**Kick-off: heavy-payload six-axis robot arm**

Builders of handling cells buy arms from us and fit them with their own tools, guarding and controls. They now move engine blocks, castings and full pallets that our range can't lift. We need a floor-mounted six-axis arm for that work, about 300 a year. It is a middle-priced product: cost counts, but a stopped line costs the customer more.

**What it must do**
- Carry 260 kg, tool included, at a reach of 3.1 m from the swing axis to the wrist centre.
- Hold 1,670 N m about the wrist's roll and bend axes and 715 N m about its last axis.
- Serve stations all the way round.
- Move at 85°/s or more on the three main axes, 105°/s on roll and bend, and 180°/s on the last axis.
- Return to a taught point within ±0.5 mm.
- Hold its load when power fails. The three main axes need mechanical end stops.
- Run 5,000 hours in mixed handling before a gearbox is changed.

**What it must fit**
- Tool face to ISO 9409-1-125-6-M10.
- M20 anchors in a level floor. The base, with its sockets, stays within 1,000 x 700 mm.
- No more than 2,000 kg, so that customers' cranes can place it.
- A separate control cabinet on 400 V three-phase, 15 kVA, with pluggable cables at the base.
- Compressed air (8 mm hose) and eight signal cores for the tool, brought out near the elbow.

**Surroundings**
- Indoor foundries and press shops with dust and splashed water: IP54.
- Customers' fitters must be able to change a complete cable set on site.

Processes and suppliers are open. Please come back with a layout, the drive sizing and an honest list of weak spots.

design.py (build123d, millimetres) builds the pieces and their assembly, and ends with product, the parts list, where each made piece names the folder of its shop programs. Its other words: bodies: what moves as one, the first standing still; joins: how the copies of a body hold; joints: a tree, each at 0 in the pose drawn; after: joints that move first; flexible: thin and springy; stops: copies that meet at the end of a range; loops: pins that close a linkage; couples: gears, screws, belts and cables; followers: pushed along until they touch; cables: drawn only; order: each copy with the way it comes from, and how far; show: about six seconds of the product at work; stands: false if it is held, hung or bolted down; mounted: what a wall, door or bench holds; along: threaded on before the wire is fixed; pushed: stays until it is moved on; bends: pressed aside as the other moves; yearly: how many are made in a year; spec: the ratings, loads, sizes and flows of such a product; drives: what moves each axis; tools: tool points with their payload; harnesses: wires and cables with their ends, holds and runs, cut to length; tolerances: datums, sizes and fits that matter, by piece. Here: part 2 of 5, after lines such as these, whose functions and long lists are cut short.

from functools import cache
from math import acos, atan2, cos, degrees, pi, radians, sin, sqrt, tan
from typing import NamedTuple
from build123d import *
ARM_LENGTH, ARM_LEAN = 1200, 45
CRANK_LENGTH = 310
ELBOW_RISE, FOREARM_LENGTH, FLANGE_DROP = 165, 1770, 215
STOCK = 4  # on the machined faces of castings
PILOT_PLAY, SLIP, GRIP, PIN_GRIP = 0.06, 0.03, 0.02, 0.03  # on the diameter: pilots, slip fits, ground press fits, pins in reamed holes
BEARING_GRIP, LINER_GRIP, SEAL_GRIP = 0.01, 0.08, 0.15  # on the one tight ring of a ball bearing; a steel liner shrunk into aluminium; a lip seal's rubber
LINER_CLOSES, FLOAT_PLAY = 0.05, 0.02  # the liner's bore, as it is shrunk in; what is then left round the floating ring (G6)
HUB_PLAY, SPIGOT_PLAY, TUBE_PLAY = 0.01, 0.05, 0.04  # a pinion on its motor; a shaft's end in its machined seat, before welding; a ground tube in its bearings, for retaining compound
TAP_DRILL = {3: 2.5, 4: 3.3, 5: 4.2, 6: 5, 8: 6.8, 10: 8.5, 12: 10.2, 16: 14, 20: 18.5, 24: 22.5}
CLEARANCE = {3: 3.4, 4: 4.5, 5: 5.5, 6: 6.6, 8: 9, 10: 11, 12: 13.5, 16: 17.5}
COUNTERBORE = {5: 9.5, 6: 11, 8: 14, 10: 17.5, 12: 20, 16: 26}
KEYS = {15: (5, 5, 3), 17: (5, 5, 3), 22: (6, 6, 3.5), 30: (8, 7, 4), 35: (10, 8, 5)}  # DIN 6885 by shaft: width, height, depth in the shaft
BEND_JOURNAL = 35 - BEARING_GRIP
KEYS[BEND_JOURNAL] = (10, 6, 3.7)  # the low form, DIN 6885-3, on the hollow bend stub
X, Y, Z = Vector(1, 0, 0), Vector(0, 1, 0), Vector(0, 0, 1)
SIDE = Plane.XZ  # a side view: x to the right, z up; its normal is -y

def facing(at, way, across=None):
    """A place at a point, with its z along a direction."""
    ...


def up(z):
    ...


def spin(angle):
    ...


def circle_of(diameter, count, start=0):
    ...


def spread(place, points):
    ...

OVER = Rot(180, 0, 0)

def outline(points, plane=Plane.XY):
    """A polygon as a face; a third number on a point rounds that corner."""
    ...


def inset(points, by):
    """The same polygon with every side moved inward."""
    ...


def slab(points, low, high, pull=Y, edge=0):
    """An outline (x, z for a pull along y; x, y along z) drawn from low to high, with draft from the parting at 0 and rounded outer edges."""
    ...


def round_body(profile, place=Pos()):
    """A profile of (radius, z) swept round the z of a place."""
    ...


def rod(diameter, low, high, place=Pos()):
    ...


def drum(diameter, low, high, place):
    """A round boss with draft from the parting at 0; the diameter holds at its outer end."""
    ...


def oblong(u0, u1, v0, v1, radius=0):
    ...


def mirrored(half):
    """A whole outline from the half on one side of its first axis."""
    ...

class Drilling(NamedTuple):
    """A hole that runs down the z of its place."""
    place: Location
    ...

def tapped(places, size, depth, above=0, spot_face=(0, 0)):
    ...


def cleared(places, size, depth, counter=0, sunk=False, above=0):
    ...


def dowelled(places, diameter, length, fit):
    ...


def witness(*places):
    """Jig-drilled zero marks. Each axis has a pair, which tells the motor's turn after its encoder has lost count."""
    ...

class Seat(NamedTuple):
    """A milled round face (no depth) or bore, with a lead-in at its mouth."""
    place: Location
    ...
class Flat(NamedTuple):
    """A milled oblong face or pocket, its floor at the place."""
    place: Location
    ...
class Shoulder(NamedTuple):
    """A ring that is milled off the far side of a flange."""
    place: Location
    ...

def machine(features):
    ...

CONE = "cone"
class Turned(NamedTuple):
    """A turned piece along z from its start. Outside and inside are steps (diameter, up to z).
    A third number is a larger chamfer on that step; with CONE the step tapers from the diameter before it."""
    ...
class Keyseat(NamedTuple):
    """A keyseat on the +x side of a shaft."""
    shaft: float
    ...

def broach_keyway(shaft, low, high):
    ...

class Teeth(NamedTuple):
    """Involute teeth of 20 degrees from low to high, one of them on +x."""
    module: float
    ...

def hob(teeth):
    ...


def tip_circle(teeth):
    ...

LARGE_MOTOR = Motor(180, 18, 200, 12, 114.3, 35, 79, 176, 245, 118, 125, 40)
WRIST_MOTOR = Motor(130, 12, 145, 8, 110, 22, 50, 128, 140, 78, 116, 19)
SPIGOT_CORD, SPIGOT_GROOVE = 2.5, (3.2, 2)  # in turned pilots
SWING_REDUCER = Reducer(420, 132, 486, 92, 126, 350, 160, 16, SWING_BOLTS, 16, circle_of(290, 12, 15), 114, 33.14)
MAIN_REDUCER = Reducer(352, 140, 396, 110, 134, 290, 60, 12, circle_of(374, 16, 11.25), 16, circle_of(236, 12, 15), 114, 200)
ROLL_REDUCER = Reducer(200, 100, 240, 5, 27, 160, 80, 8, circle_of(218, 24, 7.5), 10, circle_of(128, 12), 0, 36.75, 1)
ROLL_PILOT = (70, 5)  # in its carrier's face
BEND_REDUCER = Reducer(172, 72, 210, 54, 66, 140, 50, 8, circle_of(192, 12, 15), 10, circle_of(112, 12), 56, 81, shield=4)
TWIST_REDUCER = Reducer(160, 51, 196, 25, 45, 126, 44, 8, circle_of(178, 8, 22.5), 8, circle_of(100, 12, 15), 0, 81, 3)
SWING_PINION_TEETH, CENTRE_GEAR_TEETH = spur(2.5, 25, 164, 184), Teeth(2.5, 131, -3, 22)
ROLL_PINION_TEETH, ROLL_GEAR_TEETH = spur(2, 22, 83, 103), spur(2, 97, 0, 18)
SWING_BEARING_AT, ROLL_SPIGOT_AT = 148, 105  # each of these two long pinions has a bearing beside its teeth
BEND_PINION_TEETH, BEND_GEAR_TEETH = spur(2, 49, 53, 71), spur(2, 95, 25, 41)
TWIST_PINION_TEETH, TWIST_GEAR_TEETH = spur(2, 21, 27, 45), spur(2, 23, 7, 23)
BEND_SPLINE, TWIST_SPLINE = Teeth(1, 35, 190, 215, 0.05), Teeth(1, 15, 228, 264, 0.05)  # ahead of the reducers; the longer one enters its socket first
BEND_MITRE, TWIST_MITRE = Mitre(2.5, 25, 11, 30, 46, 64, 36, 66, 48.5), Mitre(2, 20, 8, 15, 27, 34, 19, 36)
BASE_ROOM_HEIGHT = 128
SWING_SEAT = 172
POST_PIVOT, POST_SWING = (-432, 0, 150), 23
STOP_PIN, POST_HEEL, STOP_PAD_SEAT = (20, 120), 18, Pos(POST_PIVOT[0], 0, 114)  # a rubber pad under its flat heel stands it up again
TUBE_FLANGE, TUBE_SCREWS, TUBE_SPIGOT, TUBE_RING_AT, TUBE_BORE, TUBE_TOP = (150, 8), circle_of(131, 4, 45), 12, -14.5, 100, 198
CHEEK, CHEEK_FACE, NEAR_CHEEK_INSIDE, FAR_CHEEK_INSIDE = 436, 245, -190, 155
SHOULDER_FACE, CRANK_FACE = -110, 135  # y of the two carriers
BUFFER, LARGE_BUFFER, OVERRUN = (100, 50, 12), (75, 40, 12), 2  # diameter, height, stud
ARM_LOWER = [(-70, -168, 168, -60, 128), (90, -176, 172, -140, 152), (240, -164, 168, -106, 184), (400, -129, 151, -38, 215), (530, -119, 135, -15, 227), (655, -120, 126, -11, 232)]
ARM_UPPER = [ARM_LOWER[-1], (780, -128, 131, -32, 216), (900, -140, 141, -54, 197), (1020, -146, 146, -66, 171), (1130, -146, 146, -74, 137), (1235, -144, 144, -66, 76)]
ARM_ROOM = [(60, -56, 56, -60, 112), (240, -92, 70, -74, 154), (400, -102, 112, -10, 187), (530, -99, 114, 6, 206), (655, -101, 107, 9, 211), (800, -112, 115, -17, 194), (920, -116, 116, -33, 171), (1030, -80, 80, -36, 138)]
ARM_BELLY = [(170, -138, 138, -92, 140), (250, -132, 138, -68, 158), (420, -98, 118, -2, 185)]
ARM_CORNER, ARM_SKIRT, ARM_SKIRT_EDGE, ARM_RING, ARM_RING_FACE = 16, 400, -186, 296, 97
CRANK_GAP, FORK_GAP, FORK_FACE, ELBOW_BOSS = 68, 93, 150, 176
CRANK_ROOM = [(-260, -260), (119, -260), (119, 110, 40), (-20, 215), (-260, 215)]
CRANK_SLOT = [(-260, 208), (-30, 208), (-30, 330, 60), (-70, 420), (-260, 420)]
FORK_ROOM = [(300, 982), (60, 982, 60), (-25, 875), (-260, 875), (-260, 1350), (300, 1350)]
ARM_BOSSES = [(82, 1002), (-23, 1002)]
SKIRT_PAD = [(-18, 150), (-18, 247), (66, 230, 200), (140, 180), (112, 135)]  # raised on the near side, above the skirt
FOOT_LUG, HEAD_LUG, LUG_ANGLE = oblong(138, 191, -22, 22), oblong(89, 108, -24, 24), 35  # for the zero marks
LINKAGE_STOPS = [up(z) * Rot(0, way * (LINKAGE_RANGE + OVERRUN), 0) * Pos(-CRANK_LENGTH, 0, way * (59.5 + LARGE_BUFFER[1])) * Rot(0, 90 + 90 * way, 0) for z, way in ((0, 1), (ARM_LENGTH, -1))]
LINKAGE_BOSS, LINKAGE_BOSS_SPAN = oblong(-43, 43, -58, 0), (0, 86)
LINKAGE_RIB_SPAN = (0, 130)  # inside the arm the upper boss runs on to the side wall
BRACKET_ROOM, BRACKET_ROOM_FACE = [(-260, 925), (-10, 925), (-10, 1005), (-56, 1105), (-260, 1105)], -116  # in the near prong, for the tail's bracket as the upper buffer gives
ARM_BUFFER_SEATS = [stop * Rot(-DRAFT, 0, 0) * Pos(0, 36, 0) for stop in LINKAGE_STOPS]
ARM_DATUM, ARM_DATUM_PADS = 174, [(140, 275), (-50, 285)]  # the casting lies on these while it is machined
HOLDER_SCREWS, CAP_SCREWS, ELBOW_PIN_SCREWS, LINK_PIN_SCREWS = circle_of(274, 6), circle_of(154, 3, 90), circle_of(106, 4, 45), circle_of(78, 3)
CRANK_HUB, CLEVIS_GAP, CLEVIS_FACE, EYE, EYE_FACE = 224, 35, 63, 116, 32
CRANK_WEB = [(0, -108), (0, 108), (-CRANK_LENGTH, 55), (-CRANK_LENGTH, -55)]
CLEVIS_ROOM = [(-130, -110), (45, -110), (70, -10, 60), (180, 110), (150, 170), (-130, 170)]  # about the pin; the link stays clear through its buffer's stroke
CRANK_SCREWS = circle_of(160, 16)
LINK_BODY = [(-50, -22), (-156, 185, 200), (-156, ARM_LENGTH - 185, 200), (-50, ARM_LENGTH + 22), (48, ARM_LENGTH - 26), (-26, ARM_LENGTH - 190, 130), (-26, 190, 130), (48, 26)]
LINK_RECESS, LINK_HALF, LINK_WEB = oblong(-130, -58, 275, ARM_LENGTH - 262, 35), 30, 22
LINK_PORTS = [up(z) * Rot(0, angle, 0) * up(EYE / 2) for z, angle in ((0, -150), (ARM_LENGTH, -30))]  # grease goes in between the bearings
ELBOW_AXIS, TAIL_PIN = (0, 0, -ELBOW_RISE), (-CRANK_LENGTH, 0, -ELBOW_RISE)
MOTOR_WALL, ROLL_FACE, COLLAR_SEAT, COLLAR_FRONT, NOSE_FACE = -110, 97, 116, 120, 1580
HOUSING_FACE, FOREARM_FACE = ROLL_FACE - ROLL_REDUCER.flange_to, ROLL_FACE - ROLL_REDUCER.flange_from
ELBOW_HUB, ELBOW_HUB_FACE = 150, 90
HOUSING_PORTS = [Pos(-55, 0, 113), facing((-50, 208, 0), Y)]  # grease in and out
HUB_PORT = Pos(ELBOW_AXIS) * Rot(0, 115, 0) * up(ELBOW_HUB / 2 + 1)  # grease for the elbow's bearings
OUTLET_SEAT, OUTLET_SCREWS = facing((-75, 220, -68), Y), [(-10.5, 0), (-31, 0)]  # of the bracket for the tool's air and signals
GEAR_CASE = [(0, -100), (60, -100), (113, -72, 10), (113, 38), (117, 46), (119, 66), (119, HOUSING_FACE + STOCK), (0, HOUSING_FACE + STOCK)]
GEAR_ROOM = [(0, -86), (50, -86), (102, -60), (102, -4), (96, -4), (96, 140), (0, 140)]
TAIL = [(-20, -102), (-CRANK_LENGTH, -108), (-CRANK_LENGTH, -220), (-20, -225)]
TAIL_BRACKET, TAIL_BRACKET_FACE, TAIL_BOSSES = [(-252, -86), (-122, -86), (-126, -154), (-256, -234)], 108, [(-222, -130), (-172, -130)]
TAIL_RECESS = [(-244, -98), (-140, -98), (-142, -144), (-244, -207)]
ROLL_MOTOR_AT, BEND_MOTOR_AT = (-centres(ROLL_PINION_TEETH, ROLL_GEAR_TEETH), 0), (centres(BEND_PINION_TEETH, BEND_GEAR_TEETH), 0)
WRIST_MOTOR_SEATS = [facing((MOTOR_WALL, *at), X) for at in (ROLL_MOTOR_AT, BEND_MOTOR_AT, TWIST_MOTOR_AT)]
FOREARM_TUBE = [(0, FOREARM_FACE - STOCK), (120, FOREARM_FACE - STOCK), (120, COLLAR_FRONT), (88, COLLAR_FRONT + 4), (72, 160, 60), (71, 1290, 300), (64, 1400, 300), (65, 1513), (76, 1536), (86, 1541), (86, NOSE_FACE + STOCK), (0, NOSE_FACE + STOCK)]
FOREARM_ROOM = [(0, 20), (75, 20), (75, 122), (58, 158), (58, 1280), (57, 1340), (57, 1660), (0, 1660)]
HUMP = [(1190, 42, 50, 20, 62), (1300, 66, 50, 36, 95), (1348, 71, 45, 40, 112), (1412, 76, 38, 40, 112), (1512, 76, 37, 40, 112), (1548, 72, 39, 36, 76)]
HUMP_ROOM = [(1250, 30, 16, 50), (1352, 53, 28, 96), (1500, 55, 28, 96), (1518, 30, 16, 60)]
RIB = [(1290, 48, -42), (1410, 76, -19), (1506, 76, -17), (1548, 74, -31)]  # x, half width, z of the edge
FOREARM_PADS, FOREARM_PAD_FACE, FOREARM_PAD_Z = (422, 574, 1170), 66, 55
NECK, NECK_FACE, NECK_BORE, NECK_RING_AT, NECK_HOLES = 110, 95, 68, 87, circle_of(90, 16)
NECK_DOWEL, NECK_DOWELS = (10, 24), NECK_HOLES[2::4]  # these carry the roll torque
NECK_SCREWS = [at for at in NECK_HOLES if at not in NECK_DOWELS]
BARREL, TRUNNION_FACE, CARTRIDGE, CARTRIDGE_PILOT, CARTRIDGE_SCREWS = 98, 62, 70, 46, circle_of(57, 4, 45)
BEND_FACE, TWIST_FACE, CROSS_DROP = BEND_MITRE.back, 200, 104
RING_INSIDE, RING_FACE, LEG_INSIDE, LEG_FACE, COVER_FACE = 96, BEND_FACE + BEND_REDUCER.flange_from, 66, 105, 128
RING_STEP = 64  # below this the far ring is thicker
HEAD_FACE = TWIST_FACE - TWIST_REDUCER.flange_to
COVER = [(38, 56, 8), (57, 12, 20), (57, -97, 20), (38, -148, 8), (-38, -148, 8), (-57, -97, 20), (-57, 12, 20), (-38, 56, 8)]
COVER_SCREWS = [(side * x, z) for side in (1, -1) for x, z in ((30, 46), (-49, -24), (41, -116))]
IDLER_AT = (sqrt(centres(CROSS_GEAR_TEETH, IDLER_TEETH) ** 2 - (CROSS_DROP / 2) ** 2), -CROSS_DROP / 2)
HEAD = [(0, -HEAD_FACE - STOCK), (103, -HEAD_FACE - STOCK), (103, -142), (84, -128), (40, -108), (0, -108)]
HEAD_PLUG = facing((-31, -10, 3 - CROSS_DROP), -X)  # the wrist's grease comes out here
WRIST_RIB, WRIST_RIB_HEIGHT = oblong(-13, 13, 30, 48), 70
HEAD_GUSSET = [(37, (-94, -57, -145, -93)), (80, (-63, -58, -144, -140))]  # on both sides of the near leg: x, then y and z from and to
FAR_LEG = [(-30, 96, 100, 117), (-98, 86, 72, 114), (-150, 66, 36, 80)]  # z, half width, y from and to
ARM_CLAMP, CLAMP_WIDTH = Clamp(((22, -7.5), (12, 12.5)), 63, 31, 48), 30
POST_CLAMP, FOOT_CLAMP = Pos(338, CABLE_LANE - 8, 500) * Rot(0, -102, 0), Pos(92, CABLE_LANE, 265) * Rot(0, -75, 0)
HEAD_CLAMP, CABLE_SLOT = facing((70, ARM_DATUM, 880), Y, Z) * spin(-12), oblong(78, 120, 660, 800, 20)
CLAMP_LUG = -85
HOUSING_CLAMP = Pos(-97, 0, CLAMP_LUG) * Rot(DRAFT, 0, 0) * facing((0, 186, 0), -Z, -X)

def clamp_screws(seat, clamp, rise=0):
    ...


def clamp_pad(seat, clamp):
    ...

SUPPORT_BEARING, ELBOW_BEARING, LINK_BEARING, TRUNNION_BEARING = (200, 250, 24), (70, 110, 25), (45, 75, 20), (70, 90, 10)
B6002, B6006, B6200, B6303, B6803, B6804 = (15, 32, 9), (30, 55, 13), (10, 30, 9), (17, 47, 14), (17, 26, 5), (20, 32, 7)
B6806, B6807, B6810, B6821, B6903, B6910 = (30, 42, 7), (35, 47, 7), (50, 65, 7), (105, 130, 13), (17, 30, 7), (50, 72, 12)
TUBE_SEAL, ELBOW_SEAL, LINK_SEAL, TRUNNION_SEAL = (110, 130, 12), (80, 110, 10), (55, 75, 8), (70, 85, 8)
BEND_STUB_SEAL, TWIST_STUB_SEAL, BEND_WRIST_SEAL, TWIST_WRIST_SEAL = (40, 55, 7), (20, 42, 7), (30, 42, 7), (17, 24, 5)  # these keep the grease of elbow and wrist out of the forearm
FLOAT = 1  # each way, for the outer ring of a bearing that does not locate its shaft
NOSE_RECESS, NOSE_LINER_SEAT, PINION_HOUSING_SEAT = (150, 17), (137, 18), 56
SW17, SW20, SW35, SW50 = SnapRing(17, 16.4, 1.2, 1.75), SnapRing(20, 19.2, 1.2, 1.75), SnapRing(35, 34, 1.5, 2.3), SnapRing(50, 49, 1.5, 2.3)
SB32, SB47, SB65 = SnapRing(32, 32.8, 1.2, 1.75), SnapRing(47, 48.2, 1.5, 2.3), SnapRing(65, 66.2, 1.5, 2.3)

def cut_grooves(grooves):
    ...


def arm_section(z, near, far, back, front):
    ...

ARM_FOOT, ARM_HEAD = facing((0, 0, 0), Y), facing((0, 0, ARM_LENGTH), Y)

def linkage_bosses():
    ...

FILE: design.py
@cache
def lower_arm_skin():
    with BuildPart() as skin:
        loft([arm_section(*row) for row in ARM_LOWER])
        loft([arm_section(*row) for row in ARM_UPPER])
        add(round_body([(0, ARM_RING_FACE - 2), (205, ARM_RING_FACE - 2), (228, 135), (246, 190), (0, 190)], ARM_FOOT), mode=Mode.SUBTRACT)  # clears the far cheek
        add(drum(ARM_SKIRT, ARM_SKIRT_EDGE, -CRANK_GAP, ARM_FOOT))
        add(slab(SKIRT_PAD, ARM_SKIRT_EDGE + 6, -150))
        add(drum(ARM_RING, CRANK_GAP, ARM_RING_FACE + STOCK, ARM_FOOT))
        add(drum(ELBOW_BOSS, -FORK_FACE - STOCK, FORK_FACE + STOCK, ARM_HEAD))
        add([round_body([(0, 125), (24, 125), (18, FORK_FACE), (0, FORK_FACE)], facing((x, 0, z), Y * side)) for x, z in ARM_BOSSES for side in (1, -1)])
        extrude(clamp_pad(HEAD_CLAMP, ARM_CLAMP), -42, taper=-8)
        add([drum(36, 150, ARM_DATUM, facing((x, 0, z), Y)) for x, z in ARM_DATUM_PADS])
        add([Rot(0, LUG_ANGLE, 0) * slab(FOOT_LUG, CRANK_GAP, ARM_RING_FACE - 3), up(ARM_LENGTH) * Rot(0, LUG_ANGLE, 0) * slab(HEAD_LUG, -FORK_FACE - 12, -135)])
        add(linkage_bosses())
    return skin.part


@cache
def lower_arm_room():
    with BuildPart() as room:
        loft([arm_section(*row) for row in ARM_BELLY], ruled=True)
        add(rod(504, -200, 200, ARM_FOOT), mode=Mode.SUBTRACT)
        loft([arm_section(*row) for row in ARM_ROOM])
        extrude(clamp_pad(FOOT_CLAMP, ARM_CLAMP), -85, mode=Mode.SUBTRACT)
        add(slab(CABLE_SLOT, 0, 145))
        add(slab(oblong(0, 168, -100, 85, 12), -CRANK_GAP, -8))  # lets the harness pass when the arm leans forward
        add(slab(CRANK_ROOM, -CRANK_GAP, CRANK_GAP))
        add(slab(CRANK_SLOT, -CRANK_GAP - 8, CRANK_GAP + 8))
        add(slab(FORK_ROOM, -FORK_GAP, FORK_GAP))
        add(slab(BRACKET_ROOM, BRACKET_ROOM_FACE, -CRANK_GAP))
        add(round_body([(0, -130), (45, -130), (96, -90), (99, 0), (96, 90), (45, 130), (0, 130)], facing((178, 0, 1160), Y)))  # scallops for the forearm's collar
        add([stop * slab(LINKAGE_BOSS, *span) for stop, span in zip(LINKAGE_STOPS, (LINKAGE_BOSS_SPAN, LINKAGE_RIB_SPAN))], mode=Mode.SUBTRACT)
    return room.part


ARM_SEAT, ARM_RING_SEAT = facing((0, SHOULDER_FACE, 0), -Y), facing((0, ARM_RING_FACE, 0), Y)
FORK_FACES = [facing((0, side * FORK_FACE, ARM_LENGTH), Y * side) for side in (1, -1)]
LOWER_ARM_SEATS = [
    Seat(ARM_SEAT * up(3), MAIN_REDUCER.body + 6), Seat(ARM_SEAT * up(3), MAIN_REDUCER.carrier, 3),
    Seat(ARM_RING_SEAT, ARM_RING + 6), Seat(ARM_RING_SEAT, SUPPORT_BEARING[1], SUPPORT_BEARING[2] + 2 * FLOAT),
    *[seat for face in FORK_FACES for seat in (Seat(face, ELBOW_BOSS + 6), Seat(face, ELBOW_SEAL[0], FORK_FACE - FORK_GAP + 1))],
]
LOWER_ARM_HOLES = [
    *tapped(spread(ARM_SEAT * spin(ARM_LEAN), MAIN_REDUCER.carrier_bolts), 16, 30), *tapped(spread(ARM_RING_SEAT, HOLDER_SCREWS), 6, 16),
    *tapped(spread(FORK_FACES[0], ELBOW_PIN_SCREWS), 6, 14), *tapped([p for face in FORK_FACES for p in spread(face, CAP_SCREWS)], 6, 13),
    *tapped([facing((x, side * FORK_FACE, z), Y * side) for x, z in ARM_BOSSES for side in (1, -1)], 10, 18),
    *tapped([*clamp_screws(FOOT_CLAMP, ARM_CLAMP), *clamp_screws(HEAD_CLAMP, ARM_CLAMP)], 6, 16),
    *tapped(ARM_BUFFER_SEATS, LARGE_BUFFER[2], 19),
    *witness(Rot(0, LUG_ANGLE, 0) * facing((FOOT_LUG[1][0] - 2, 86, 0), X), facing((0, -FORK_GAP - 7, ARM_LENGTH + ELBOW_BOSS / 2 + 1), Z)),
]


def lower_arm_bores():
    floor = SHOULDER_FACE - 3 - STOCK
    foot = [(0, -260), (184, -260), (181, floor), (70, floor), (70, -40), (118, 40), (118, 260), (0, 260)]
    return [round_body(foot, ARM_FOOT), rod(ELBOW_SEAL[0] - 2 * STOCK, -FORK_FACE - STOCK, FORK_FACE + STOCK, ARM_HEAD)]


def make_lower_arm():
    with BuildPart() as arm:
        add(lower_arm_skin())
        add(lower_arm_room(), mode=Mode.SUBTRACT)
        add(lower_arm_bores(), mode=Mode.SUBTRACT)
        for seat in LOWER_ARM_SEATS:
            machine([seat])
        machine(LOWER_ARM_HOLES)
    return arm.part


def clevis_faces(pin):
    return [facing(Vector(pin) + Y * side * CLEVIS_FACE, Y * side) for side in (1, -1)]


def clevis_seats(pin):
    return [seat for face in clevis_faces(pin) for seat in (Seat(face, 104), Seat(face, LINK_SEAL[0], CLEVIS_FACE - CLEVIS_GAP + 1))]


def clevis_boss(pin):
    return [drum(EYE + 2, 2 - CLEVIS_FACE, CLEVIS_FACE - 2, facing(pin, Y)), drum(100, -CLEVIS_FACE - STOCK, CLEVIS_FACE + STOCK, facing(pin, Y))]


CRANK_PIN, CRANK_SEAT = (-CRANK_LENGTH, 0, 0), facing((0, CLEVIS_FACE, 0), Y)


@cache
def crank_skin():
    with BuildPart() as skin:
        add(drum(CRANK_HUB, -4, CLEVIS_FACE + STOCK, ARM_FOOT))
        add(slab(CRANK_WEB, -2, 56))
        add(slab([(-CRANK_LENGTH, -52), (-190, -58, 20), (-175, 56, 20), (-CRANK_LENGTH, 52)], -59, 59))
        for boss in clevis_boss(CRANK_PIN):
            add(boss)
        add(round_body([(0, -10), (56, -10), (55, 0), (58, 80), (0, 80)], ARM_FOOT), mode=Mode.SUBTRACT)
    return skin.part


def crank_room():
    return Pos(CRANK_PIN) * slab(CLEVIS_ROOM, -CLEVIS_GAP, CLEVIS_GAP)


CRANK_SEATS = [Seat(CRANK_SEAT, CRANK_HUB + 6), Seat(CRANK_SEAT, SUPPORT_BEARING[0], 6), *clevis_seats(CRANK_PIN)]
CRANK_HOLES = [*tapped(spread(CRANK_SEAT * up(-6), CRANK_SCREWS), 16, 32), *tapped(spread(clevis_faces(CRANK_PIN)[0], LINK_PIN_SCREWS), 6, 15)]


def make_crank():
    with BuildPart() as crank:
        add(crank_skin())
        add(crank_room(), mode=Mode.SUBTRACT)
        for seat in CRANK_SEATS:
            machine([seat])
        machine(CRANK_HOLES)
    return crank.part


@cache
def link_skin():
    with BuildPart() as skin:
        add(slab(LINK_BODY, -LINK_HALF, LINK_HALF, edge=5))
        for eye in (ARM_FOOT, ARM_HEAD):
            add(drum(EYE, -EYE_FACE - STOCK, EYE_FACE + STOCK, eye))
            add(round_body([(0, -40), (33.5, -40), (32, 0), (33.5, 40), (0, 40)], eye), mode=Mode.SUBTRACT)
        for side in (1, -1):
            add(Pos(0, side * (LINK_HALF + 1), 0) * slab(LINK_RECESS, *sorted((0, side * (LINK_WEB / 2 - LINK_HALF - 1))), edge=6), mode=Mode.SUBTRACT)
    return skin.part


LINK_FACES = [facing((0, side * EYE_FACE, z), Y * side) for z in (0, ARM_LENGTH) for side in (1, -1)]
LINK_SEATS = [seat for face in LINK_FACES for seat in (Seat(face, EYE + 6), Seat(face, LINK_BEARING[1], LINK_SEAL[2] + LINK_BEARING[2]))]
LINK_HOLES = [*tapped(LINK_PORTS, 8, 9, above=1), *[Drilling(port, 4, 28) for port in LINK_PORTS]]


def make_link():
    with BuildPart() as link:
        add(link_skin())
        for seat in LINK_SEATS:
            machine([seat])
        for hole in LINK_HOLES:
            machine([hole])
    return link.part


ALONG_X = facing((0, 0, 0), X)


def pinion_bulge(y, radius, front):
    """The round side of the gear case over a pinion; top, bottom and front lean for draft."""
    side = 1 if y > 0 else -1
    section = outline(mirrored([(y + side * radius, radius - 1, radius - 3), (side * 40, radius + 3)]), Plane.YZ.offset(-90))
    return Solid.extrude(section, X * 120) & slab(oblong(-100, front, -90, 90), -250, 250)


@cache
def elbow_housing_skin():
    wall = MOTOR_WALL - STOCK - 4
    with BuildPart() as skin:
        add(round_body(GEAR_CASE, ALONG_X))
        add(slab(oblong(wall, -70, -69, 69), -185, 210))
        add(slab(oblong(wall + 1, -74, 0, 111), -54, 79))
        add(slab(oblong(wall - 1, -71, CLAMP_LUG, -52), 0, 220))
        add(slab([(-80, 40), (56, 40), (56, 115), (-80, 108)], -66, 66, edge=6))
        add(pinion_bulge(ROLL_MOTOR_AT[0], 54, 13))
        add(pinion_bulge(BEND_MOTOR_AT[0], 64, -22))
        add(slab([(-78, -60), (62, -60), (62, -160), (0, -210), (-78, -160)], -80, 80))
        add(drum(ELBOW_HUB, -ELBOW_HUB_FACE - STOCK, ELBOW_HUB_FACE + STOCK, facing(ELBOW_AXIS, Y)))
        add(slab(TAIL, -59, 59))
        for boss in clevis_boss(TAIL_PIN):
            add(boss)
        add(slab(TAIL_BRACKET, -TAIL_BRACKET_FACE, 40))
        add(Pos(0, -TAIL_BRACKET_FACE - 1, 0) * slab(TAIL_RECESS, 0, 15), mode=Mode.SUBTRACT)
        add([drum(30, 80, TAIL_BRACKET_FACE - 4, facing((x, 0, z), -Y)) for x, z in TAIL_BOSSES])
        add([drum(28, 170, 192, facing((-92, 0, z), -Y)) for z in (32, -36)])
        add(drum(26, 90, 120, facing((38, 0, 22), -Y)))
        add(drum(28, 160, 177, facing((-38, 0, 0), -Y)))
    return skin.part


@cache
def elbow_housing_room():
    with BuildPart() as room:
        add(round_body(GEAR_ROOM, ALONG_X))
        for seat, (diameter, front) in zip(WRIST_MOTOR_SEATS, ((64, ROLL_SPIGOT_AT), (WRIST_MOTOR.pilot + 2, 75), (64, 50))):
            pilot = WRIST_MOTOR.pilot / 2 - STOCK
            add(round_body([(0, -12), (pilot, -12), (pilot, 26), (diameter / 2, 32), (diameter / 2, front), (0, front)], seat))
        add(round_body(mirrored([(42, 44), (46, 50), (46, ELBOW_HUB_FACE + STOCK), (0, ELBOW_HUB_FACE + STOCK)]), facing(ELBOW_AXIS, Y)))
        add(rod(LINK_SEAL[0] - 2 * STOCK, -CLEVIS_FACE - STOCK, CLEVIS_FACE + STOCK, facing(TAIL_PIN, Y)))
        add(slab(oblong(-270, -119, -107, -70), -88, 62))  # room for the motors' plugs
        add(slab(oblong(-190, -154, -135, -100, 8), -70, -22))
        add(slab(oblong(-250, -70, -270, -126, 20), -44, CLEVIS_GAP))  # the tail is open below
        add(Pos(TAIL_PIN) * OVER * slab(CLEVIS_ROOM, -CLEVIS_GAP, CLEVIS_GAP))
    return room.part


HOUSING_SEAT = facing((HOUSING_FACE, 0, 0), X)
HUB_FACES = [facing(Vector(ELBOW_AXIS) + Y * side * ELBOW_HUB_FACE, Y * side) for side in (1, -1)]
HUB_DEPTH = ELBOW_SEAL[2] + ELBOW_BEARING[2]

ELBOW_HOUSING_SEATS = [
    Seat(HOUSING_SEAT, 246), Seat(HOUSING_SEAT, ROLL_REDUCER.body, HOUSING_FACE + 5),
    Flat(facing((MOTOR_WALL, 12, 30), -X), 420, 200, above=10), *[Seat(seat * OVER, WRIST_MOTOR.pilot, 25, above=1) for seat in WRIST_MOTOR_SEATS],
    Seat(WRIST_MOTOR_SEATS[0] * up(ROLL_SPIGOT_AT) * OVER, B6903[1], B6903[2] + FLOAT, above=1),
    *[seat for face in HUB_FACES for seat in (Seat(face, ELBOW_HUB + 3), Seat(face, ELBOW_BEARING[1], HUB_DEPTH), Seat(face * up(-HUB_DEPTH), 98, 3, lead=0))],
    *clevis_seats(TAIL_PIN),
]
ELBOW_HOUSING_HOLES = [
    *tapped(spread(HOUSING_SEAT, ROLL_REDUCER.case_bolts), 8, 17), *tapped([p for seat in WRIST_MOTOR_SEATS for p in spread(seat * OVER, WRIST_MOTOR.bolts)], 8, 15),
    *tapped(spread(clevis_faces(TAIL_PIN)[0], LINK_PIN_SCREWS), 6, 15), *tapped(HOUSING_PORTS, 8, 15),
    *tapped([facing((x, 4 - TAIL_BRACKET_FACE, z), -Y) for x, z in TAIL_BOSSES], 10, 18), *tapped([facing((-92, -192, z), -Y) for z in (32, -36)], 8, 12),
    *tapped(clamp_screws(HOUSING_CLAMP, ARM_CLAMP), 6, 16), *tapped(spread(OUTLET_SEAT, OUTLET_SCREWS), 5, 9),
    Drilling(HUB_PORT, TAP_DRILL[8], 36, 8, 9, above=2), *witness(Pos(ELBOW_AXIS) * Rot(0, -45, 0) * Pos(0, 5 - ELBOW_HUB_FACE, ELBOW_HUB / 2)),
]


def make_elbow_housing():
    with BuildPart() as housing:
        add(elbow_housing_skin())
        add(elbow_housing_room(), mode=Mode.SUBTRACT)
        for seat in ELBOW_HOUSING_SEATS:
            machine([seat])
        machine(ELBOW_HOUSING_HOLES)
    return housing.part


@cache
def forearm_skin():
    with BuildPart() as skin:
        add(round_body(FOREARM_TUBE, ALONG_X * spin(-90)))
        loft([outline([(0, top + 1), (crown, top), (eaves, z), (30, z - 45), (-30, z - 45), (-eaves, z), (-crown, top)], Plane.YZ.offset(x)) for x, eaves, z, crown, top in HUMP], ruled=True)
        loft([outline([(30, z + 28), (half, z), (22, -54), (-22, -54), (-half, z), (-30, z + 28)], Plane.YZ.offset(x)) for x, half, z in RIB], ruled=True)
        add(slab([(110, 40), (260, 40), (260, 62), (190, 92, 60), (110, 98)], -28, 28, edge=6))
        add(drum(14, -34, 34, facing((136, 0, 83), Y)))
        for x in FOREARM_PADS:
            add(slab(oblong(x - 16, x + 16, FOREARM_PAD_Z - 20, FOREARM_PAD_Z + 22, 13), -FOREARM_PAD_FACE, FOREARM_PAD_FACE))
        add(slab(oblong(1550, NOSE_FACE - 2, -46, 46, 5), -94, 94))
    return skin.part


def forearm_room():
    with BuildPart() as room:
        add(round_body(FOREARM_ROOM, ALONG_X))
        loft([outline([(crown, top), (eaves, 42), (20, 0), (-20, 0), (-eaves, 42), (-crown, top)], Plane.YZ.offset(x)) for x, eaves, crown, top in HUMP_ROOM], ruled=True)
    return room.part


FOREARM_SEAT, NOSE_SEAT = facing((FOREARM_FACE, 0, 0), -X), facing((NOSE_FACE, 0, 0), X)
FOREARM_SEATS = [Seat(NOSE_SEAT, 178), Seat(NOSE_SEAT, *NOSE_RECESS), Seat(NOSE_SEAT * up(-NOSE_RECESS[1]), *NOSE_LINER_SEAT), Seat(FOREARM_SEAT, 246), Seat(FOREARM_SEAT, ROLL_REDUCER.body, 7)]
FOREARM_SHOULDER = Shoulder(ALONG_X * up(COLLAR_SEAT), 203, ROLL_REDUCER.flange, 10)
FOREARM_HOLES = [
    *cleared(spread(FOREARM_SEAT, ROLL_REDUCER.case_bolts), 8, COLLAR_SEAT - FOREARM_FACE),
    *witness(Pos(NOSE_FACE - 6, 0, 86)),
    *tapped([facing((x, side * 52, FOREARM_PAD_Z + 20), Z) for x in FOREARM_PADS for side in (1, -1)], 8, 14, above=3),
]


def make_forearm():
    with BuildPart() as forearm:
        add(forearm_skin())
        add(forearm_room(), mode=Mode.SUBTRACT)
        for seat in [*FOREARM_SEATS, FOREARM_SHOULDER]:
            machine([seat])
        machine(FOREARM_HOLES)
    return forearm.part


BACK, NEAR, FAR, DOWN = (facing((0, 0, 0), way) for way in (-X, -Y, Y, -Z))


@cache
def wrist_body_skin():
    rim = BEND_FACE + 3 + STOCK
    with BuildPart() as skin:
        add(round_body([(0, -TRUNNION_FACE - STOCK), (BARREL / 2, -TRUNNION_FACE - STOCK), (BARREL / 2, 32, 8), (75, 42, 4), (75, rim), (0, rim)], FAR))
        add(round_body([(0, 0), (46, 0), (47, 45), (NECK / 2, 72, 20), (NECK / 2, NECK_FACE + STOCK), (0, NECK_FACE + STOCK)], BACK * spin(90)))
        add(slab(WRIST_RIB, -WRIST_RIB_HEIGHT, WRIST_RIB_HEIGHT, Z))
    return skin.part


@cache
def wrist_body_room():
    with BuildPart() as room:
        add(round_body([(0, -110), (19, -110), (19, -37), (38, -37), (38, 120), (0, 120)], FAR))
        add(round_body([(0, 0), (36, 0), (36, 62), (30, 66), (30, 150), (0, 150)], BACK))
    return room.part


WRIST_BODY_SEATS = [
    Seat(FAR * up(BEND_FACE + 3), 156), Seat(FAR * up(BEND_FACE + 3), BEND_REDUCER.carrier, 3),
    Seat(NEAR * up(TRUNNION_FACE), BARREL + 6), Seat(NEAR * up(TRUNNION_FACE), CARTRIDGE_PILOT, 26),
    Seat(BACK * up(NECK_FACE), NECK + 6), Seat(BACK * up(NECK_FACE), NECK_BORE, 34),
]
WRIST_BODY_HOLES = [
    *tapped(spread(FAR * up(BEND_FACE), BEND_REDUCER.carrier_bolts), 10, 16.5), *tapped(spread(NEAR * up(TRUNNION_FACE), CARTRIDGE_SCREWS), 5, 11),
    *tapped(spread(BACK * up(NECK_FACE), NECK_SCREWS), 8, 17), *dowelled(spread(BACK * up(NECK_FACE), NECK_DOWELS), *NECK_DOWEL, -PIN_GRIP), *witness(Pos(0, BEND_FACE - 4, 75)),
]


def make_wrist_body():
    with BuildPart() as body:
        add(wrist_body_skin())
        add(wrist_body_room(), mode=Mode.SUBTRACT)
        for seat in WRIST_BODY_SEATS:
            machine([seat])
        machine(WRIST_BODY_HOLES)
    return body.part


LOWER_CROSS = up(-CROSS_DROP) * NEAR


@cache
def tilt_housing_skin():
    rim = BEND_REDUCER.flange / 2
    with BuildPart() as skin:
        extrude(outline(inset(COVER, -1), SIDE), 120, dir=-Y)
        add(spin(90) * slab(oblong(-LEG_FACE - STOCK - 1, 1 - LEG_INSIDE, COVER[3][1] - 0.8, COVER[0][1] + 0.8), -70, 70), mode=Mode.INTERSECT)
        revolve(outline(HEAD, SIDE), Axis.Z)
        for side in (1, -1):
            loft([outline(oblong(*section), Plane.YZ.offset(side * x)) for x, section in HEAD_GUSSET], ruled=True)
        loft([outline([(0, y0 - 2), (half, y0, 8), (half, y1, 8), (0, y1 + 2), (-half, y1, 8), (-half, y0, 8)], Plane.XY.offset(z)) for z, half, y0, y1 in FAR_LEG], ruled=True)
        add(round_body([(0, RING_INSIDE), (90, RING_INSIDE), (rim, RING_INSIDE + 2, 4), (rim, RING_FACE + STOCK), (0, RING_FACE + STOCK)], FAR))
        add(rod(2 * rim - 2, 80, RING_INSIDE + 8, FAR) & spin(90) * slab(oblong(RING_INSIDE - 10, RING_FACE, -rim - 10, RING_STEP), -rim, rim))
        add(round_body([(0, -34), (31, -34, 12), (31, 42), (43, 58), (43, LEG_INSIDE + 2), (0, LEG_INSIDE + 2)], LOWER_CROSS))  # its cone covers the cartridge's threads
    return skin.part


@cache
def tilt_housing_room():
    with BuildPart() as room:
        add(rod(BEND_REDUCER.body - 2 * STOCK, 60, 170, FAR))
        add(round_body([(0, 36), (90, 44), (90, RING_INSIDE), (0, RING_INSIDE)], FAR))
        add(round_body([(0, 54), (37, 60), (37, 160), (0, 160)], NEAR))
        add(round_body([(0, -25), (24, -25, 4), (24, 34), (19, 37), (19, 160), (0, 160)], LOWER_CROSS))
        add(rod(47, CROSS_DROP, 210, DOWN))
    return room.part


TILT_HOUSING_SEATS = [
    Seat(DOWN * up(HEAD_FACE), 212), Seat(DOWN * up(HEAD_FACE), TWIST_REDUCER.body, 7),
    Seat(FAR * up(RING_FACE), 216), Seat(FAR * up(RING_FACE), BEND_REDUCER.body, RING_FACE - RING_INSIDE + 1),
    Flat(NEAR * Pos(0, -46, LEG_FACE), 124, 214), Seat(NEAR * up(LEG_FACE), TRUNNION_BEARING[1] - BEARING_GRIP, 1 + TRUNNION_BEARING[2]),
    Seat(NEAR * up(LEG_FACE - 1 - TRUNNION_BEARING[2]), TRUNNION_SEAL[1], TRUNNION_SEAL[2] + 2),
    Seat(LOWER_CROSS * up(LEG_FACE), CARTRIDGE + 1, LEG_FACE - TRUNNION_FACE), Seat(LOWER_CROSS * up(TRUNNION_FACE), CARTRIDGE_PILOT, 28),
]
TILT_HOUSING_HOLES = [
    *tapped(spread(DOWN * up(HEAD_FACE), TWIST_REDUCER.case_bolts), 8, 14), *tapped(spread(FAR * up(RING_FACE), BEND_REDUCER.case_bolts), 8, 16),
    *tapped(spread(NEAR * up(LEG_FACE), COVER_SCREWS), 5, 11), *tapped(spread(LOWER_CROSS * up(TRUNNION_FACE), CARTRIDGE_SCREWS), 5, 11),
    Drilling(NEAR * Pos(*IDLER_AT, LEG_FACE), B6200[0] - PIN_GRIP, 22, reamed=True), *tapped([HEAD_PLUG], 8, 12),
    *witness(Pos(0, RING_INSIDE + 10, BEND_REDUCER.flange / 2), facing((HEAD[1][0], 0, 6 - HEAD_FACE), X)),
]


def make_tilt_housing():
    with BuildPart() as housing:
        add(tilt_housing_skin())
        add(tilt_housing_room(), mode=Mode.SUBTRACT)
        for seat in TILT_HOUSING_SEATS:
            machine([seat])
        machine(TILT_HOUSING_HOLES)
    return housing.part


# ================================================================ turned pieces and gears
class Piece(NamedTuple):
    """A turned piece with what is cut into it afterwards."""
    turned: Turned
    holes: list = []
    teeth: Teeth = None
    keyway: float = 0  # for a shaft of this diameter
    keyseat: Keyseat = None
    spline: Teeth = None  # broached
    pocket: Flat = None
    keyway_to: float = 0  # a blind keyway ends in a cross hole
    grooves: list = []  # snap rings, each with the z at which its groove begins


def lathe_part(piece):
    with BuildPart() as part:
        revolve(piece.turned.section(), Axis.Z)
        low, high = piece.turned.start, piece.turned.outside[-1][1]
        cut_grooves(piece.grooves)
        if piece.teeth:
            hob(piece.teeth)
        if piece.keyway:
            broach_keyway(piece.keyway, low, piece.keyway_to or high)
        if piece.spline:
            extrude(outline(piece.spline.socket(), Plane.XY.offset(low)), high - low, dir=Z, mode=Mode.SUBTRACT)
        for milled in filter(None, (piece.keyseat, piece.pocket)):
            machine([milled])
        if piece.holes:
            machine(piece.holes)
    return part.part


PINION_HUB, SET_SCREW_Z = 36, 18
SET_SCREW_HOLE = tapped([facing((0, PINION_HUB / 2, SET_SCREW_Z), Y)], 6, (PINION_HUB - WRIST_MOTOR.shaft) / 2 + 3)


def chip_hole(shaft, hub, z):
    """The cross hole in which a blind keyway ends."""
    return Drilling(facing((hub / 2, 0, z), X), KEYS[shaft][0] + 1, (hub - shaft) / 2 + 2)


def pinion(teeth):
    """A wrist motor's pinion on a long hub, keyed and held by a set screw."""
    return Piece(Turned(8, [(PINION_HUB, teeth.low), (tip_circle(teeth), teeth.high)], [(WRIST_MOTOR.shaft + HUB_PLAY, teeth.high)]), SET_SCREW_HOLE, teeth, WRIST_MOTOR.shaft)


def grooved(bore, middle, to, play=PILOT_PLAY):
    """The steps of a pilot with a groove for an O-ring."""
    width, depth = SPIGOT_GROOVE
    return [(bore - play, middle - width / 2, 0.2), (bore - 2 * depth, middle + width / 2), (bore - play, to, 0.2)]


# swing axis
CENTRE_GEAR_SCREWS, ROLL_GEAR_SCREWS = circle_of(138, 8), circle_of(66, 6)
CABLE_TUBE = Piece(Turned(-TUBE_FLANGE[1] - TUBE_SPIGOT, [*grooved(TUBE_SEAL[0], TUBE_RING_AT, -TUBE_FLANGE[1]), (TUBE_FLANGE[0] - PILOT_PLAY, 0), (TUBE_SEAL[0], TUBE_TOP, 1)], [(TUBE_BORE, TUBE_TOP, 1.5)]), cleared(spread(Pos(), TUBE_SCREWS), 6, 8, sunk=True))
# the liner hangs by its rim in the tube, gripped by an O-ring, and reaches past the cored hole below, so the harnesses touch no metal
LINER_RING_AT = -12
TUBE_LINER = Piece(Turned(BASE_ROOM_HEIGHT - 6 - SWING_SEAT - TUBE_TOP, [*grooved(TUBE_BORE, LINER_RING_AT, 0, 0.6), (TUBE_SEAL[0], 4, 1)], [(91, 4, 2.5)]))
CENTRE_GEAR = Piece(Turned(-3, [(tip_circle(CENTRE_GEAR_TEETH), 22)], [(SWING_REDUCER.input + PILOT_PLAY, 0), (116, 22)]), cleared(spread(up(22), CENTRE_GEAR_SCREWS), 8, 25, counter=9), CENTRE_GEAR_TEETH)
# a draw screw pulls the step in the pinion's bore onto the end of the motor's shaft; its bearing slides in a housing under the motor's pilot
DRAW_WASHER, DRAW_SEAT, SWING_KEYWAY_TO, PINION_HOUSING_END = (13, 35, 5), 166, 76, SWING_BEARING_AT + B6910[2]
SWING_PINION = Piece(Turned(8, [(B6910[0] - 0.4, SWING_BEARING_AT - 1), (B6910[0] + BEARING_GRIP, PINION_HOUSING_END), (55, SWING_PINION_TEETH.low), (tip_circle(SWING_PINION_TEETH), SWING_PINION_TEETH.high)],
                            [(LARGE_MOTOR.shaft + HUB_PLAY, LARGE_MOTOR.shaft_length), (22, DRAW_SEAT), (DRAW_WASHER[1] + 1, SWING_PINION_TEETH.high)]),
                     [chip_hole(LARGE_MOTOR.shaft, B6910[0], SWING_KEYWAY_TO)], SWING_PINION_TEETH, LARGE_MOTOR.shaft, keyway_to=SWING_KEYWAY_TO)
PINION_HOUSING = Piece(Turned(6, [(LARGE_MOTOR.pilot + 2 * PIN_GRIP, PINION_HOUSING_SEAT), (88, PINION_HOUSING_END + FLOAT)], [(76, SWING_BEARING_AT - 4), (B6910[1], PINION_HOUSING_END + FLOAT)], 1))
# the head flares by the post's swing, so the flank that stops the dog stands upright
POST_NECK, POST_FLARE = 40, (136, 151.5)
POST_HEAD = round(POST_NECK + 2 * (POST_FLARE[1] - POST_FLARE[0]) * tan(radians(POST_SWING)), 1)
STOP_POST = Piece(Turned(-POST_HEEL, [(60, 95, 4), (POST_NECK, POST_FLARE[0]), (POST_HEAD, POST_FLARE[1], CONE), (POST_HEAD, 156)]), [Drilling(facing((30, 0, 0), X), STOP_PIN[0] + 0.5, 62)])

# shoulder
PLATE_RIM, PLATE_SEAT, PLATE_RECESS, PLATE_PORTS = 15, 35, 6.5, [(-50, -112), (-112, 50)]  # grease goes in at the first and out at the second
PLATE_HOLES = tapped(spread(up(PLATE_SEAT), LARGE_MOTOR.bolts), 12, 20)
SHOULDER_PLATE = Piece(Turned(0, [(MAIN_REDUCER.flange, PLATE_RIM), (286, PLATE_SEAT + 6)], [(MAIN_REDUCER.body, PLATE_RECESS), (LARGE_MOTOR.pilot, PLATE_SEAT + 6)], 1),
                       [*PLATE_HOLES, *cleared(spread(up(PLATE_RIM), MAIN_REDUCER.case_bolts), 12, PLATE_RIM), *tapped(spread(up(PLATE_SEAT + 6), PLATE_PORTS), 8, 38)], pocket=Flat(up(PLATE_SEAT), 185, 185))
COVER_SET_SCREWS = [spin(angle) * facing((CHEEK / 2, 0, 7), X) for angle in (130, 200)]
SHOULDER_COVER = Piece(Turned(0, [(CHEEK - 3, 13), (CHEEK, 30, 1.5)], [(MAIN_REDUCER.flange + 0.4, 26), (286.6, 30)]), tapped(COVER_SET_SCREWS, 6, 23))
CRANK_PLATE = Piece(Turned(0, [(MAIN_REDUCER.flange, PLATE_RIM), (346, PLATE_SEAT, 3)], [(MAIN_REDUCER.body, PLATE_RECESS), (LARGE_MOTOR.pilot, PLATE_SEAT)], 1),
                    [*PLATE_HOLES, *cleared(spread(up(PLATE_RIM), MAIN_REDUCER.case_bolts), 12, PLATE_RIM), *tapped(spread(up(PLATE_SEAT), PLATE_PORTS), 8, 32)])
CRANK_SHAFT = Piece(Turned(CLEVIS_FACE - 6, [(SUPPORT_BEARING[0] - PILOT_PLAY, 70), (SUPPORT_BEARING[0] + GRIP, ARM_RING_FACE - FLOAT), (214, 106), (322, CRANK_FACE + 3)], [(110, CRANK_FACE), (MAIN_REDUCER.carrier, CRANK_FACE + 3)], 1),
                    [*tapped(spread(up(CRANK_FACE), MAIN_REDUCER.carrier_bolts), 16, 34), *cleared(spread(up(CRANK_FACE), CRANK_SCREWS), 16, 78, counter=28), *witness(facing((161, 0, 125), X))])

# pivots: the end screw draws pin and sleeve together on the inner rings, and the spacer between these is faced to set the preload
ELBOW_RINGS, LINK_RINGS = ELBOW_HUB_FACE - ELBOW_SEAL[2], EYE_FACE - LINK_SEAL[2]
PIN_LEAD = 3.5  # picks up a spacer that lies on the floor of its cored hole
SEAL_LEAD = 1.5  # under the seals' lips, which point outward so that fresh grease drives the old out
ELBOW_PIN = Piece(Turned(-110, [(ELBOW_BEARING[0] - GRIP, ELBOW_RINGS, PIN_LEAD), (ELBOW_SEAL[0] - SLIP, FORK_FACE, SEAL_LEAD), (130, FORK_FACE + 8)], edge=1),
                  [*tapped([up(-110) * OVER], 16, 31), *cleared(spread(up(FORK_FACE + 8), ELBOW_PIN_SCREWS), 6, 8, sunk=True)])
ELBOW_SLEEVE = Piece(Turned(ELBOW_RINGS, [(ELBOW_SEAL[0] - SLIP, FORK_FACE, SEAL_LEAD)], [(ELBOW_BEARING[0] + SLIP, 112), (CLEARANCE[16], 132), (COUNTERBORE[16], FORK_FACE)]))
ELBOW_SPAN, LINK_SPAN = ELBOW_RINGS - ELBOW_BEARING[2], LINK_RINGS - LINK_BEARING[2]
ELBOW_SPACER = Piece(Turned(-ELBOW_SPAN, [(79, ELBOW_SPAN)], [(ELBOW_BEARING[0] + 0.1, ELBOW_SPAN, 1)]))
LINK_SPACER = Piece(Turned(-LINK_SPAN, [(54, -2.5), (58, 2.5), (54, LINK_SPAN)], [(LINK_BEARING[0] + 0.1, LINK_SPAN, 1)]))
ELBOW_CAP = Piece(Turned(0, [(ELBOW_BOSS, 15, 1.5)], [(134, 10), (0, 15)]), cleared(spread(up(15), CAP_SCREWS), 6, 15, sunk=True))
LINK_PIN = Piece(Turned(-40, [(LINK_BEARING[0] - GRIP, LINK_RINGS, PIN_LEAD), (LINK_SEAL[0] - SLIP, CLEVIS_FACE, SEAL_LEAD), (98, CLEVIS_FACE + 7)], edge=1),
                 [*tapped([up(-40) * OVER], 12, 23), *cleared(spread(up(CLEVIS_FACE + 7), LINK_PIN_SCREWS), 6, 7, sunk=True)])
LINK_SLEEVE = Piece(Turned(LINK_RINGS, [(LINK_SEAL[0] - SLIP, CLEVIS_FACE, SEAL_LEAD)], [(LINK_BEARING[0] + SLIP, 42), (CLEARANCE[12], 50), (COUNTERBORE[12], CLEVIS_FACE)]))

# Gears behind the elbow. The bend shaft's bearing is shut in between a lip of the roll gear and the reducer's input, and the twist shaft's between a shoulder
# of the bend gear and a snap ring; each shaft's gear is pressed home on the inner ring, and a snap ring keeps it there
ROLL_KEYWAY_TO = 45
ROLL_PINION = Piece(Turned(8, [(PINION_HUB, ROLL_PINION_TEETH.low), (tip_circle(ROLL_PINION_TEETH), ROLL_PINION_TEETH.high), (20, ROLL_SPIGOT_AT), (B6903[0] + BEARING_GRIP, ROLL_SPIGOT_AT + B6903[2])],
                           [(WRIST_MOTOR.shaft + HUB_PLAY, WRIST_MOTOR.shaft_length + 4), (0, ROLL_SPIGOT_AT + B6903[2])]),
                    [*SET_SCREW_HOLE, chip_hole(WRIST_MOTOR.shaft, PINION_HUB, ROLL_KEYWAY_TO)], ROLL_PINION_TEETH, WRIST_MOTOR.shaft, keyway_to=ROLL_KEYWAY_TO)
BEND_PINION, TWIST_PINION = pinion(BEND_PINION_TEETH), pinion(TWIST_PINION_TEETH)
BEND_STUB_END, TWIST_STUB_END, BEND_GEAR_AT, TWIST_GEAR_AT = -36.5, -85.5, -15, -59
ROLL_GEAR_WEB, BEND_GEAR_HUB, TWIST_BEARING_END = 8, 18, BEND_GEAR_AT - TWIST_GEAR_AT
ROLL_GEAR = Piece(Turned(-3, [(92, 0), (tip_circle(ROLL_GEAR_TEETH), ROLL_GEAR_TEETH.high)], [(ROLL_REDUCER.input + PILOT_PLAY, 0), (B6807[1] - BEARING_GRIP, B6807[2] + 0.1), (43.5, 9.6), (51, ROLL_GEAR_TEETH.high)], 0.4),
                  cleared(spread(up(ROLL_GEAR_TEETH.high), ROLL_GEAR_SCREWS), 6, ROLL_GEAR_TEETH.high, counter=ROLL_GEAR_TEETH.high - ROLL_GEAR_WEB), ROLL_GEAR_TEETH)
BEND_GEAR = Piece(Turned(0, [(38.5, 3.5), (48, 12), (58, BEND_GEAR_TEETH.low), (tip_circle(BEND_GEAR_TEETH), BEND_GEAR_TEETH.high), (58, 48)],
                         [(BEND_JOURNAL - GRIP, BEND_GEAR_HUB), (40, TWIST_BEARING_END - B6303[2] - TWIST_STUB_SEAL[2] - 0.5), (TWIST_STUB_SEAL[1], TWIST_BEARING_END - B6303[2]), (B6303[1] - BEARING_GRIP, 48)], 0.3),
                  [], BEND_GEAR_TEETH, BEND_JOURNAL, grooves=[(SB47, TWIST_BEARING_END)])
TWIST_GEAR = Piece(Turned(0, [(25, TWIST_GEAR_TEETH.low), (tip_circle(TWIST_GEAR_TEETH), TWIST_GEAR_TEETH.high)], [(B6303[0] - GRIP, TWIST_GEAR_TEETH.high)]), [], TWIST_GEAR_TEETH, 17)


class Tube(NamedTuple):
    """A drive shaft's tube along the forearm. Its bore stays as drawn, but for a ground or reamed seat of the given depth at each end."""
    outside: float
    wall: float
    start: float
    end: float
    seats: tuple
    play: float = 0
    holes: list = []
    grooves: list = []
    waist: tuple = ()  # diameter, and the z at which it begins and ends

    @property
    def bore(self):
        return self.outside - 2 * self.wall

    @property
    def seat(self):
        return self.bore + 0.5

    def mouths(self):
        """Of each seat: its z, the way in, and its depth."""
        return [mouth for mouth in zip((self.start, self.end), (1, -1), self.seats) if mouth[2]]

    def lead_in(self, z, way):
        return [(self.seat / 2 + 0.25, z), (self.seat / 2, z + 1.5 * way)]

    def waist_cut(self):
        """The section that is turned off: a taper at each end, blended into the waist."""
        d, low, high = self.waist
        return outline([(self.outside / 2, low), (d / 2, low + WAIST_TAPER, WAIST_BLEND), (d / 2, high - WAIST_TAPER, WAIST_BLEND), (self.outside / 2, high)], SIDE)


def either_side(ring, bearing, places):
    return [(ring, z) for x in places for z in (x - ring.slot, x + bearing[2])]


# Three concentric shafts. The roll tube has no weld: sixteen screws and two dowels in each end face join it to flange and hub.
# It carries the wrist's moment between the roll reducer and a floating bearing in the forearm's nose. Its waist lets it follow the forearm's sag, which spares the reducer's main bearings.
ROLL_WAIST, WAIST_TAPER, WAIST_BLEND = (92, 160, 720), 50, 100
SPINDLE_END, NOSE_BEARING_AT, BEND_GUIDE_AT, TWIST_GUIDES_AT = 190, 1547, 790, (480, 1010)
ROLL_DOWEL, ROLL_HOLES = (8, 20), circle_of(90, 18)
ROLL_DOWELS = ROLL_HOLES[::9]
ROLL_SCREWS = [at for at in ROLL_HOLES if at not in ROLL_DOWELS]
ROLL_FLANGE_RIM, ROLL_FLANGE_FACE, ROLL_COUNTERBORE = 14, 20, 9
ROLL_ENDS = [up(ROLL_FACE + ROLL_FLANGE_FACE) * OVER, up(NOSE_BEARING_AT - 1)]
SOCKET_COLLAR, SOCKET_PIN_AT, SOCKET_PIN, BEND_OUTSIDE = 229, 240, (5, 6), B6810[0]
SOCKET_PINS = [facing((side * BEND_OUTSIDE / 2, 0, 0), X * side) for side in (1, -1)]
ROLL_TUBE = Tube(108, 16, *[end.position.Z for end in ROLL_ENDS], (7, 7), waist=ROLL_WAIST,
                 holes=[hole for end in ROLL_ENDS for hole in (*tapped(spread(end, ROLL_SCREWS), 8, 17), *dowelled(spread(end, ROLL_DOWELS), *ROLL_DOWEL, -PIN_GRIP))])
BEND_TUBE = Tube(BEND_OUTSIDE, 2.5, 124, FOREARM_LENGTH - SOCKET_COLLAR, (13, 23), TUBE_PLAY,
                 [Drilling(up(FOREARM_LENGTH - SOCKET_PIN_AT) * p, SOCKET_PIN[0], 4) for p in SOCKET_PINS], either_side(SW50, B6810, [BEND_GUIDE_AT]))
TWIST_TUBE = Tube(B6804[0], 3, -12, FOREARM_LENGTH - 270, (11, 0), TUBE_PLAY, grooves=either_side(SW20, B6804, TWIST_GUIDES_AT))


def weld_spigot(tube):
    """The steps of a stub's end: a bevel through the tube's whole wall, backed by the spigot."""
    return [(tube.seat - SPIGOT_PLAY, tube.start, CONE), (tube.seat - SPIGOT_PLAY, tube.start + tube.seats[0] - 1)]


ROLL_FLANGE = Piece(Turned(-4, [(ROLL_PILOT[0] - PILOT_PLAY, 0), (144, ROLL_FLANGE_RIM), (ROLL_TUBE.outside, ROLL_FLANGE_FACE), (ROLL_TUBE.seat - SLIP, ROLL_FLANGE_FACE + 6)],
                           [(BEND_STUB_SEAL[1], BEND_STUB_SEAL[2] - 4), (46, 7), (62, ROLL_FLANGE_FACE + 6)]),
                    [*cleared(spread(OVER, ROLL_REDUCER.carrier_bolts), 10, ROLL_FLANGE_RIM), *cleared(spread(OVER, ROLL_SCREWS), 8, ROLL_FLANGE_FACE, counter=ROLL_COUNTERBORE),
                     *[Drilling(p, ROLL_DOWEL[0] + SLIP, ROLL_FLANGE_FACE + 2, reamed=True) for p in spread(OVER, ROLL_DOWELS)]])
BEND_STUB = Piece(Turned(BEND_STUB_END, [(BEND_JOURNAL, BEND_GEAR_AT + B6807[2]), (38.5, 86), (BEND_STUB_SEAL[0], 107, 0.7), (BEND_OUTSIDE - 0.1, 115, CONE), (BEND_OUTSIDE - 0.1, BEND_TUBE.start - 3), *weld_spigot(BEND_TUBE)],
                         [(22, weld_spigot(BEND_TUBE)[1][1])]),
                  keyseat=Keyseat(BEND_JOURNAL, -25, 14), grooves=[(SW35, BEND_GEAR_AT - BEND_GEAR_HUB - SW35.slot)])

# pressed into the bend tube and pinned, once the twist shaft is inside
BEND_SOCKET = Piece(Turned(BEND_SPLINE.low - 2, [(46, 225), (BEND_OUTSIDE - 0.1, SOCKET_COLLAR), (BEND_TUBE.seat + 2 * GRIP, 251)], [(33, 226, 1.5), (38, 251)]),
                    [Drilling(up(SOCKET_PIN_AT) * p, SOCKET_PIN[0], SOCKET_PIN[1] + 1) for p in SOCKET_PINS], spline=BEND_SPLINE)
TWIST_STUB = Piece(Turned(TWIST_STUB_END, [(B6303[0], TWIST_GEAR_AT + B6303[2]), (TWIST_TUBE.outside - TUBE_PLAY, TWIST_TUBE.start - 3), *weld_spigot(TWIST_TUBE)]),
                   keyseat=Keyseat(17, -72, 14), grooves=[(SW17, TWIST_GEAR_AT - TWIST_GEAR_TEETH.high - SW17.slot)])
TWIST_SOCKET = Piece(Turned(TWIST_SPLINE.low - 2, [(24, 280)], [(13.8, 270, 1.5), (TWIST_TUBE.outside + SPIGOT_PLAY, 280)], 0.4), spline=TWIST_SPLINE)

# The fast shafts run on sealed ball bearings between their ends. On the bench each is bonded to the inner shaft between two snap rings, and clipped into its guide;
# two O-rings then centre the guide in the outer tube, and take up the scatter of its drawn bore.
GUIDE_PLAY, GUIDE_RINGS_AT, GUIDE_SPAN = 0.5, (-4, 11), (-9, 16)


def shaft_guide(tube, bearing, ring):
    first, second = (grooved(tube.bore, z, GUIDE_SPAN[1], GUIDE_PLAY) for z in GUIDE_RINGS_AT)
    return Piece(Turned(GUIDE_SPAN[0], [*first[:2], *second], [(bearing[1] - 3, 0), (bearing[1] - BEARING_GRIP, GUIDE_SPAN[1])]), grooves=[(ring, bearing[2])])


BEND_GUIDE, TWIST_GUIDE = shaft_guide(ROLL_TUBE, B6810, SB65), shaft_guide(BEND_TUBE, B6804, SB32)

# the nose bearing is pressed onto the hub on the bench, and slides into the liner with it
HUB_FACE, HUB_FLANGE, HUB_PILOT, SPINDLE_SCREWS = FOREARM_LENGTH - SPINDLE_END, 146, (70, 4), circle_of(132, 16, 11.25)
ROLL_HUB = Piece(Turned(ROLL_TUBE.end - 6, [(ROLL_TUBE.seat - SLIP, ROLL_TUBE.end), (B6821[0] + GRIP, NOSE_BEARING_AT + B6821[2]), (111, HUB_FACE - 15), (HUB_FLANGE, HUB_FACE)], [(56, HUB_FACE - HUB_PILOT[1] - 0.5), (HUB_PILOT[0], HUB_FACE)]),
                 [*cleared(spread(up(HUB_FACE), ROLL_SCREWS), 8, HUB_FACE - ROLL_TUBE.end, counter=ROLL_COUNTERBORE), *tapped(spread(up(HUB_FACE), SPINDLE_SCREWS), 8, 18),
                  *[Drilling(p, ROLL_DOWEL[0] + SLIP, HUB_FACE - ROLL_TUBE.end + 2, reamed=True) for p in spread(up(HUB_FACE), ROLL_DOWELS)]])
NOSE_LINER = Piece(Turned(0, [(NOSE_LINER_SEAT[0] + LINER_GRIP, NOSE_LINER_SEAT[1])], [(B6821[1] + LINER_CLOSES + FLOAT_PLAY, NOSE_LINER_SEAT[1])]))

# wrist: z is the distance from the wrist's centre
SPINDLE_FLANGE, REAR_BEARING_AT, NECK_HEADS = SPINDLE_END - 14, 160, 160
BEND_SEAL_AT, TWIST_SEAL_AT = BEND_MITRE.back + B6006[2] + 1, BEND_SPLINE.high - B6803[2] - TWIST_WRIST_SEAL[2] - 1
SPINDLE = Piece(Turned(BEND_MITRE.back, [*grooved(NECK_BORE, NECK_RING_AT, NECK_FACE), (NECK, SPINDLE_FLANGE - 3), (NECK + 4, SPINDLE_FLANGE, CONE), (160, SPINDLE_END - 2, 1.5), (HUB_FLANGE, SPINDLE_END),
                                         (HUB_PILOT[0] - SLIP, SPINDLE_END + HUB_PILOT[1])],
                       [(B6006[1], BEND_MITRE.back + B6006[2]), (BEND_WRIST_SEAL[1], BEND_SEAL_AT + BEND_WRIST_SEAL[2]), (38, REAR_BEARING_AT), (B6806[1], 185), (52, SPINDLE_END + HUB_PILOT[1])]),
                [*cleared(spread(up(SPINDLE_END), NECK_SCREWS), 8, SPINDLE_END - NECK_FACE, counter=SPINDLE_END - NECK_HEADS), *dowelled(spread(up(NECK_FACE) * OVER, NECK_DOWELS), *NECK_DOWEL, SLIP),
                 *cleared(spread(up(SPINDLE_FLANGE) * OVER, SPINDLE_SCREWS), 8, SPINDLE_END - SPINDLE_FLANGE, counter=7), *witness(facing((0, -80, SPINDLE_END - 8), -Y), facing((0, -NECK / 2, 129), -Y))])
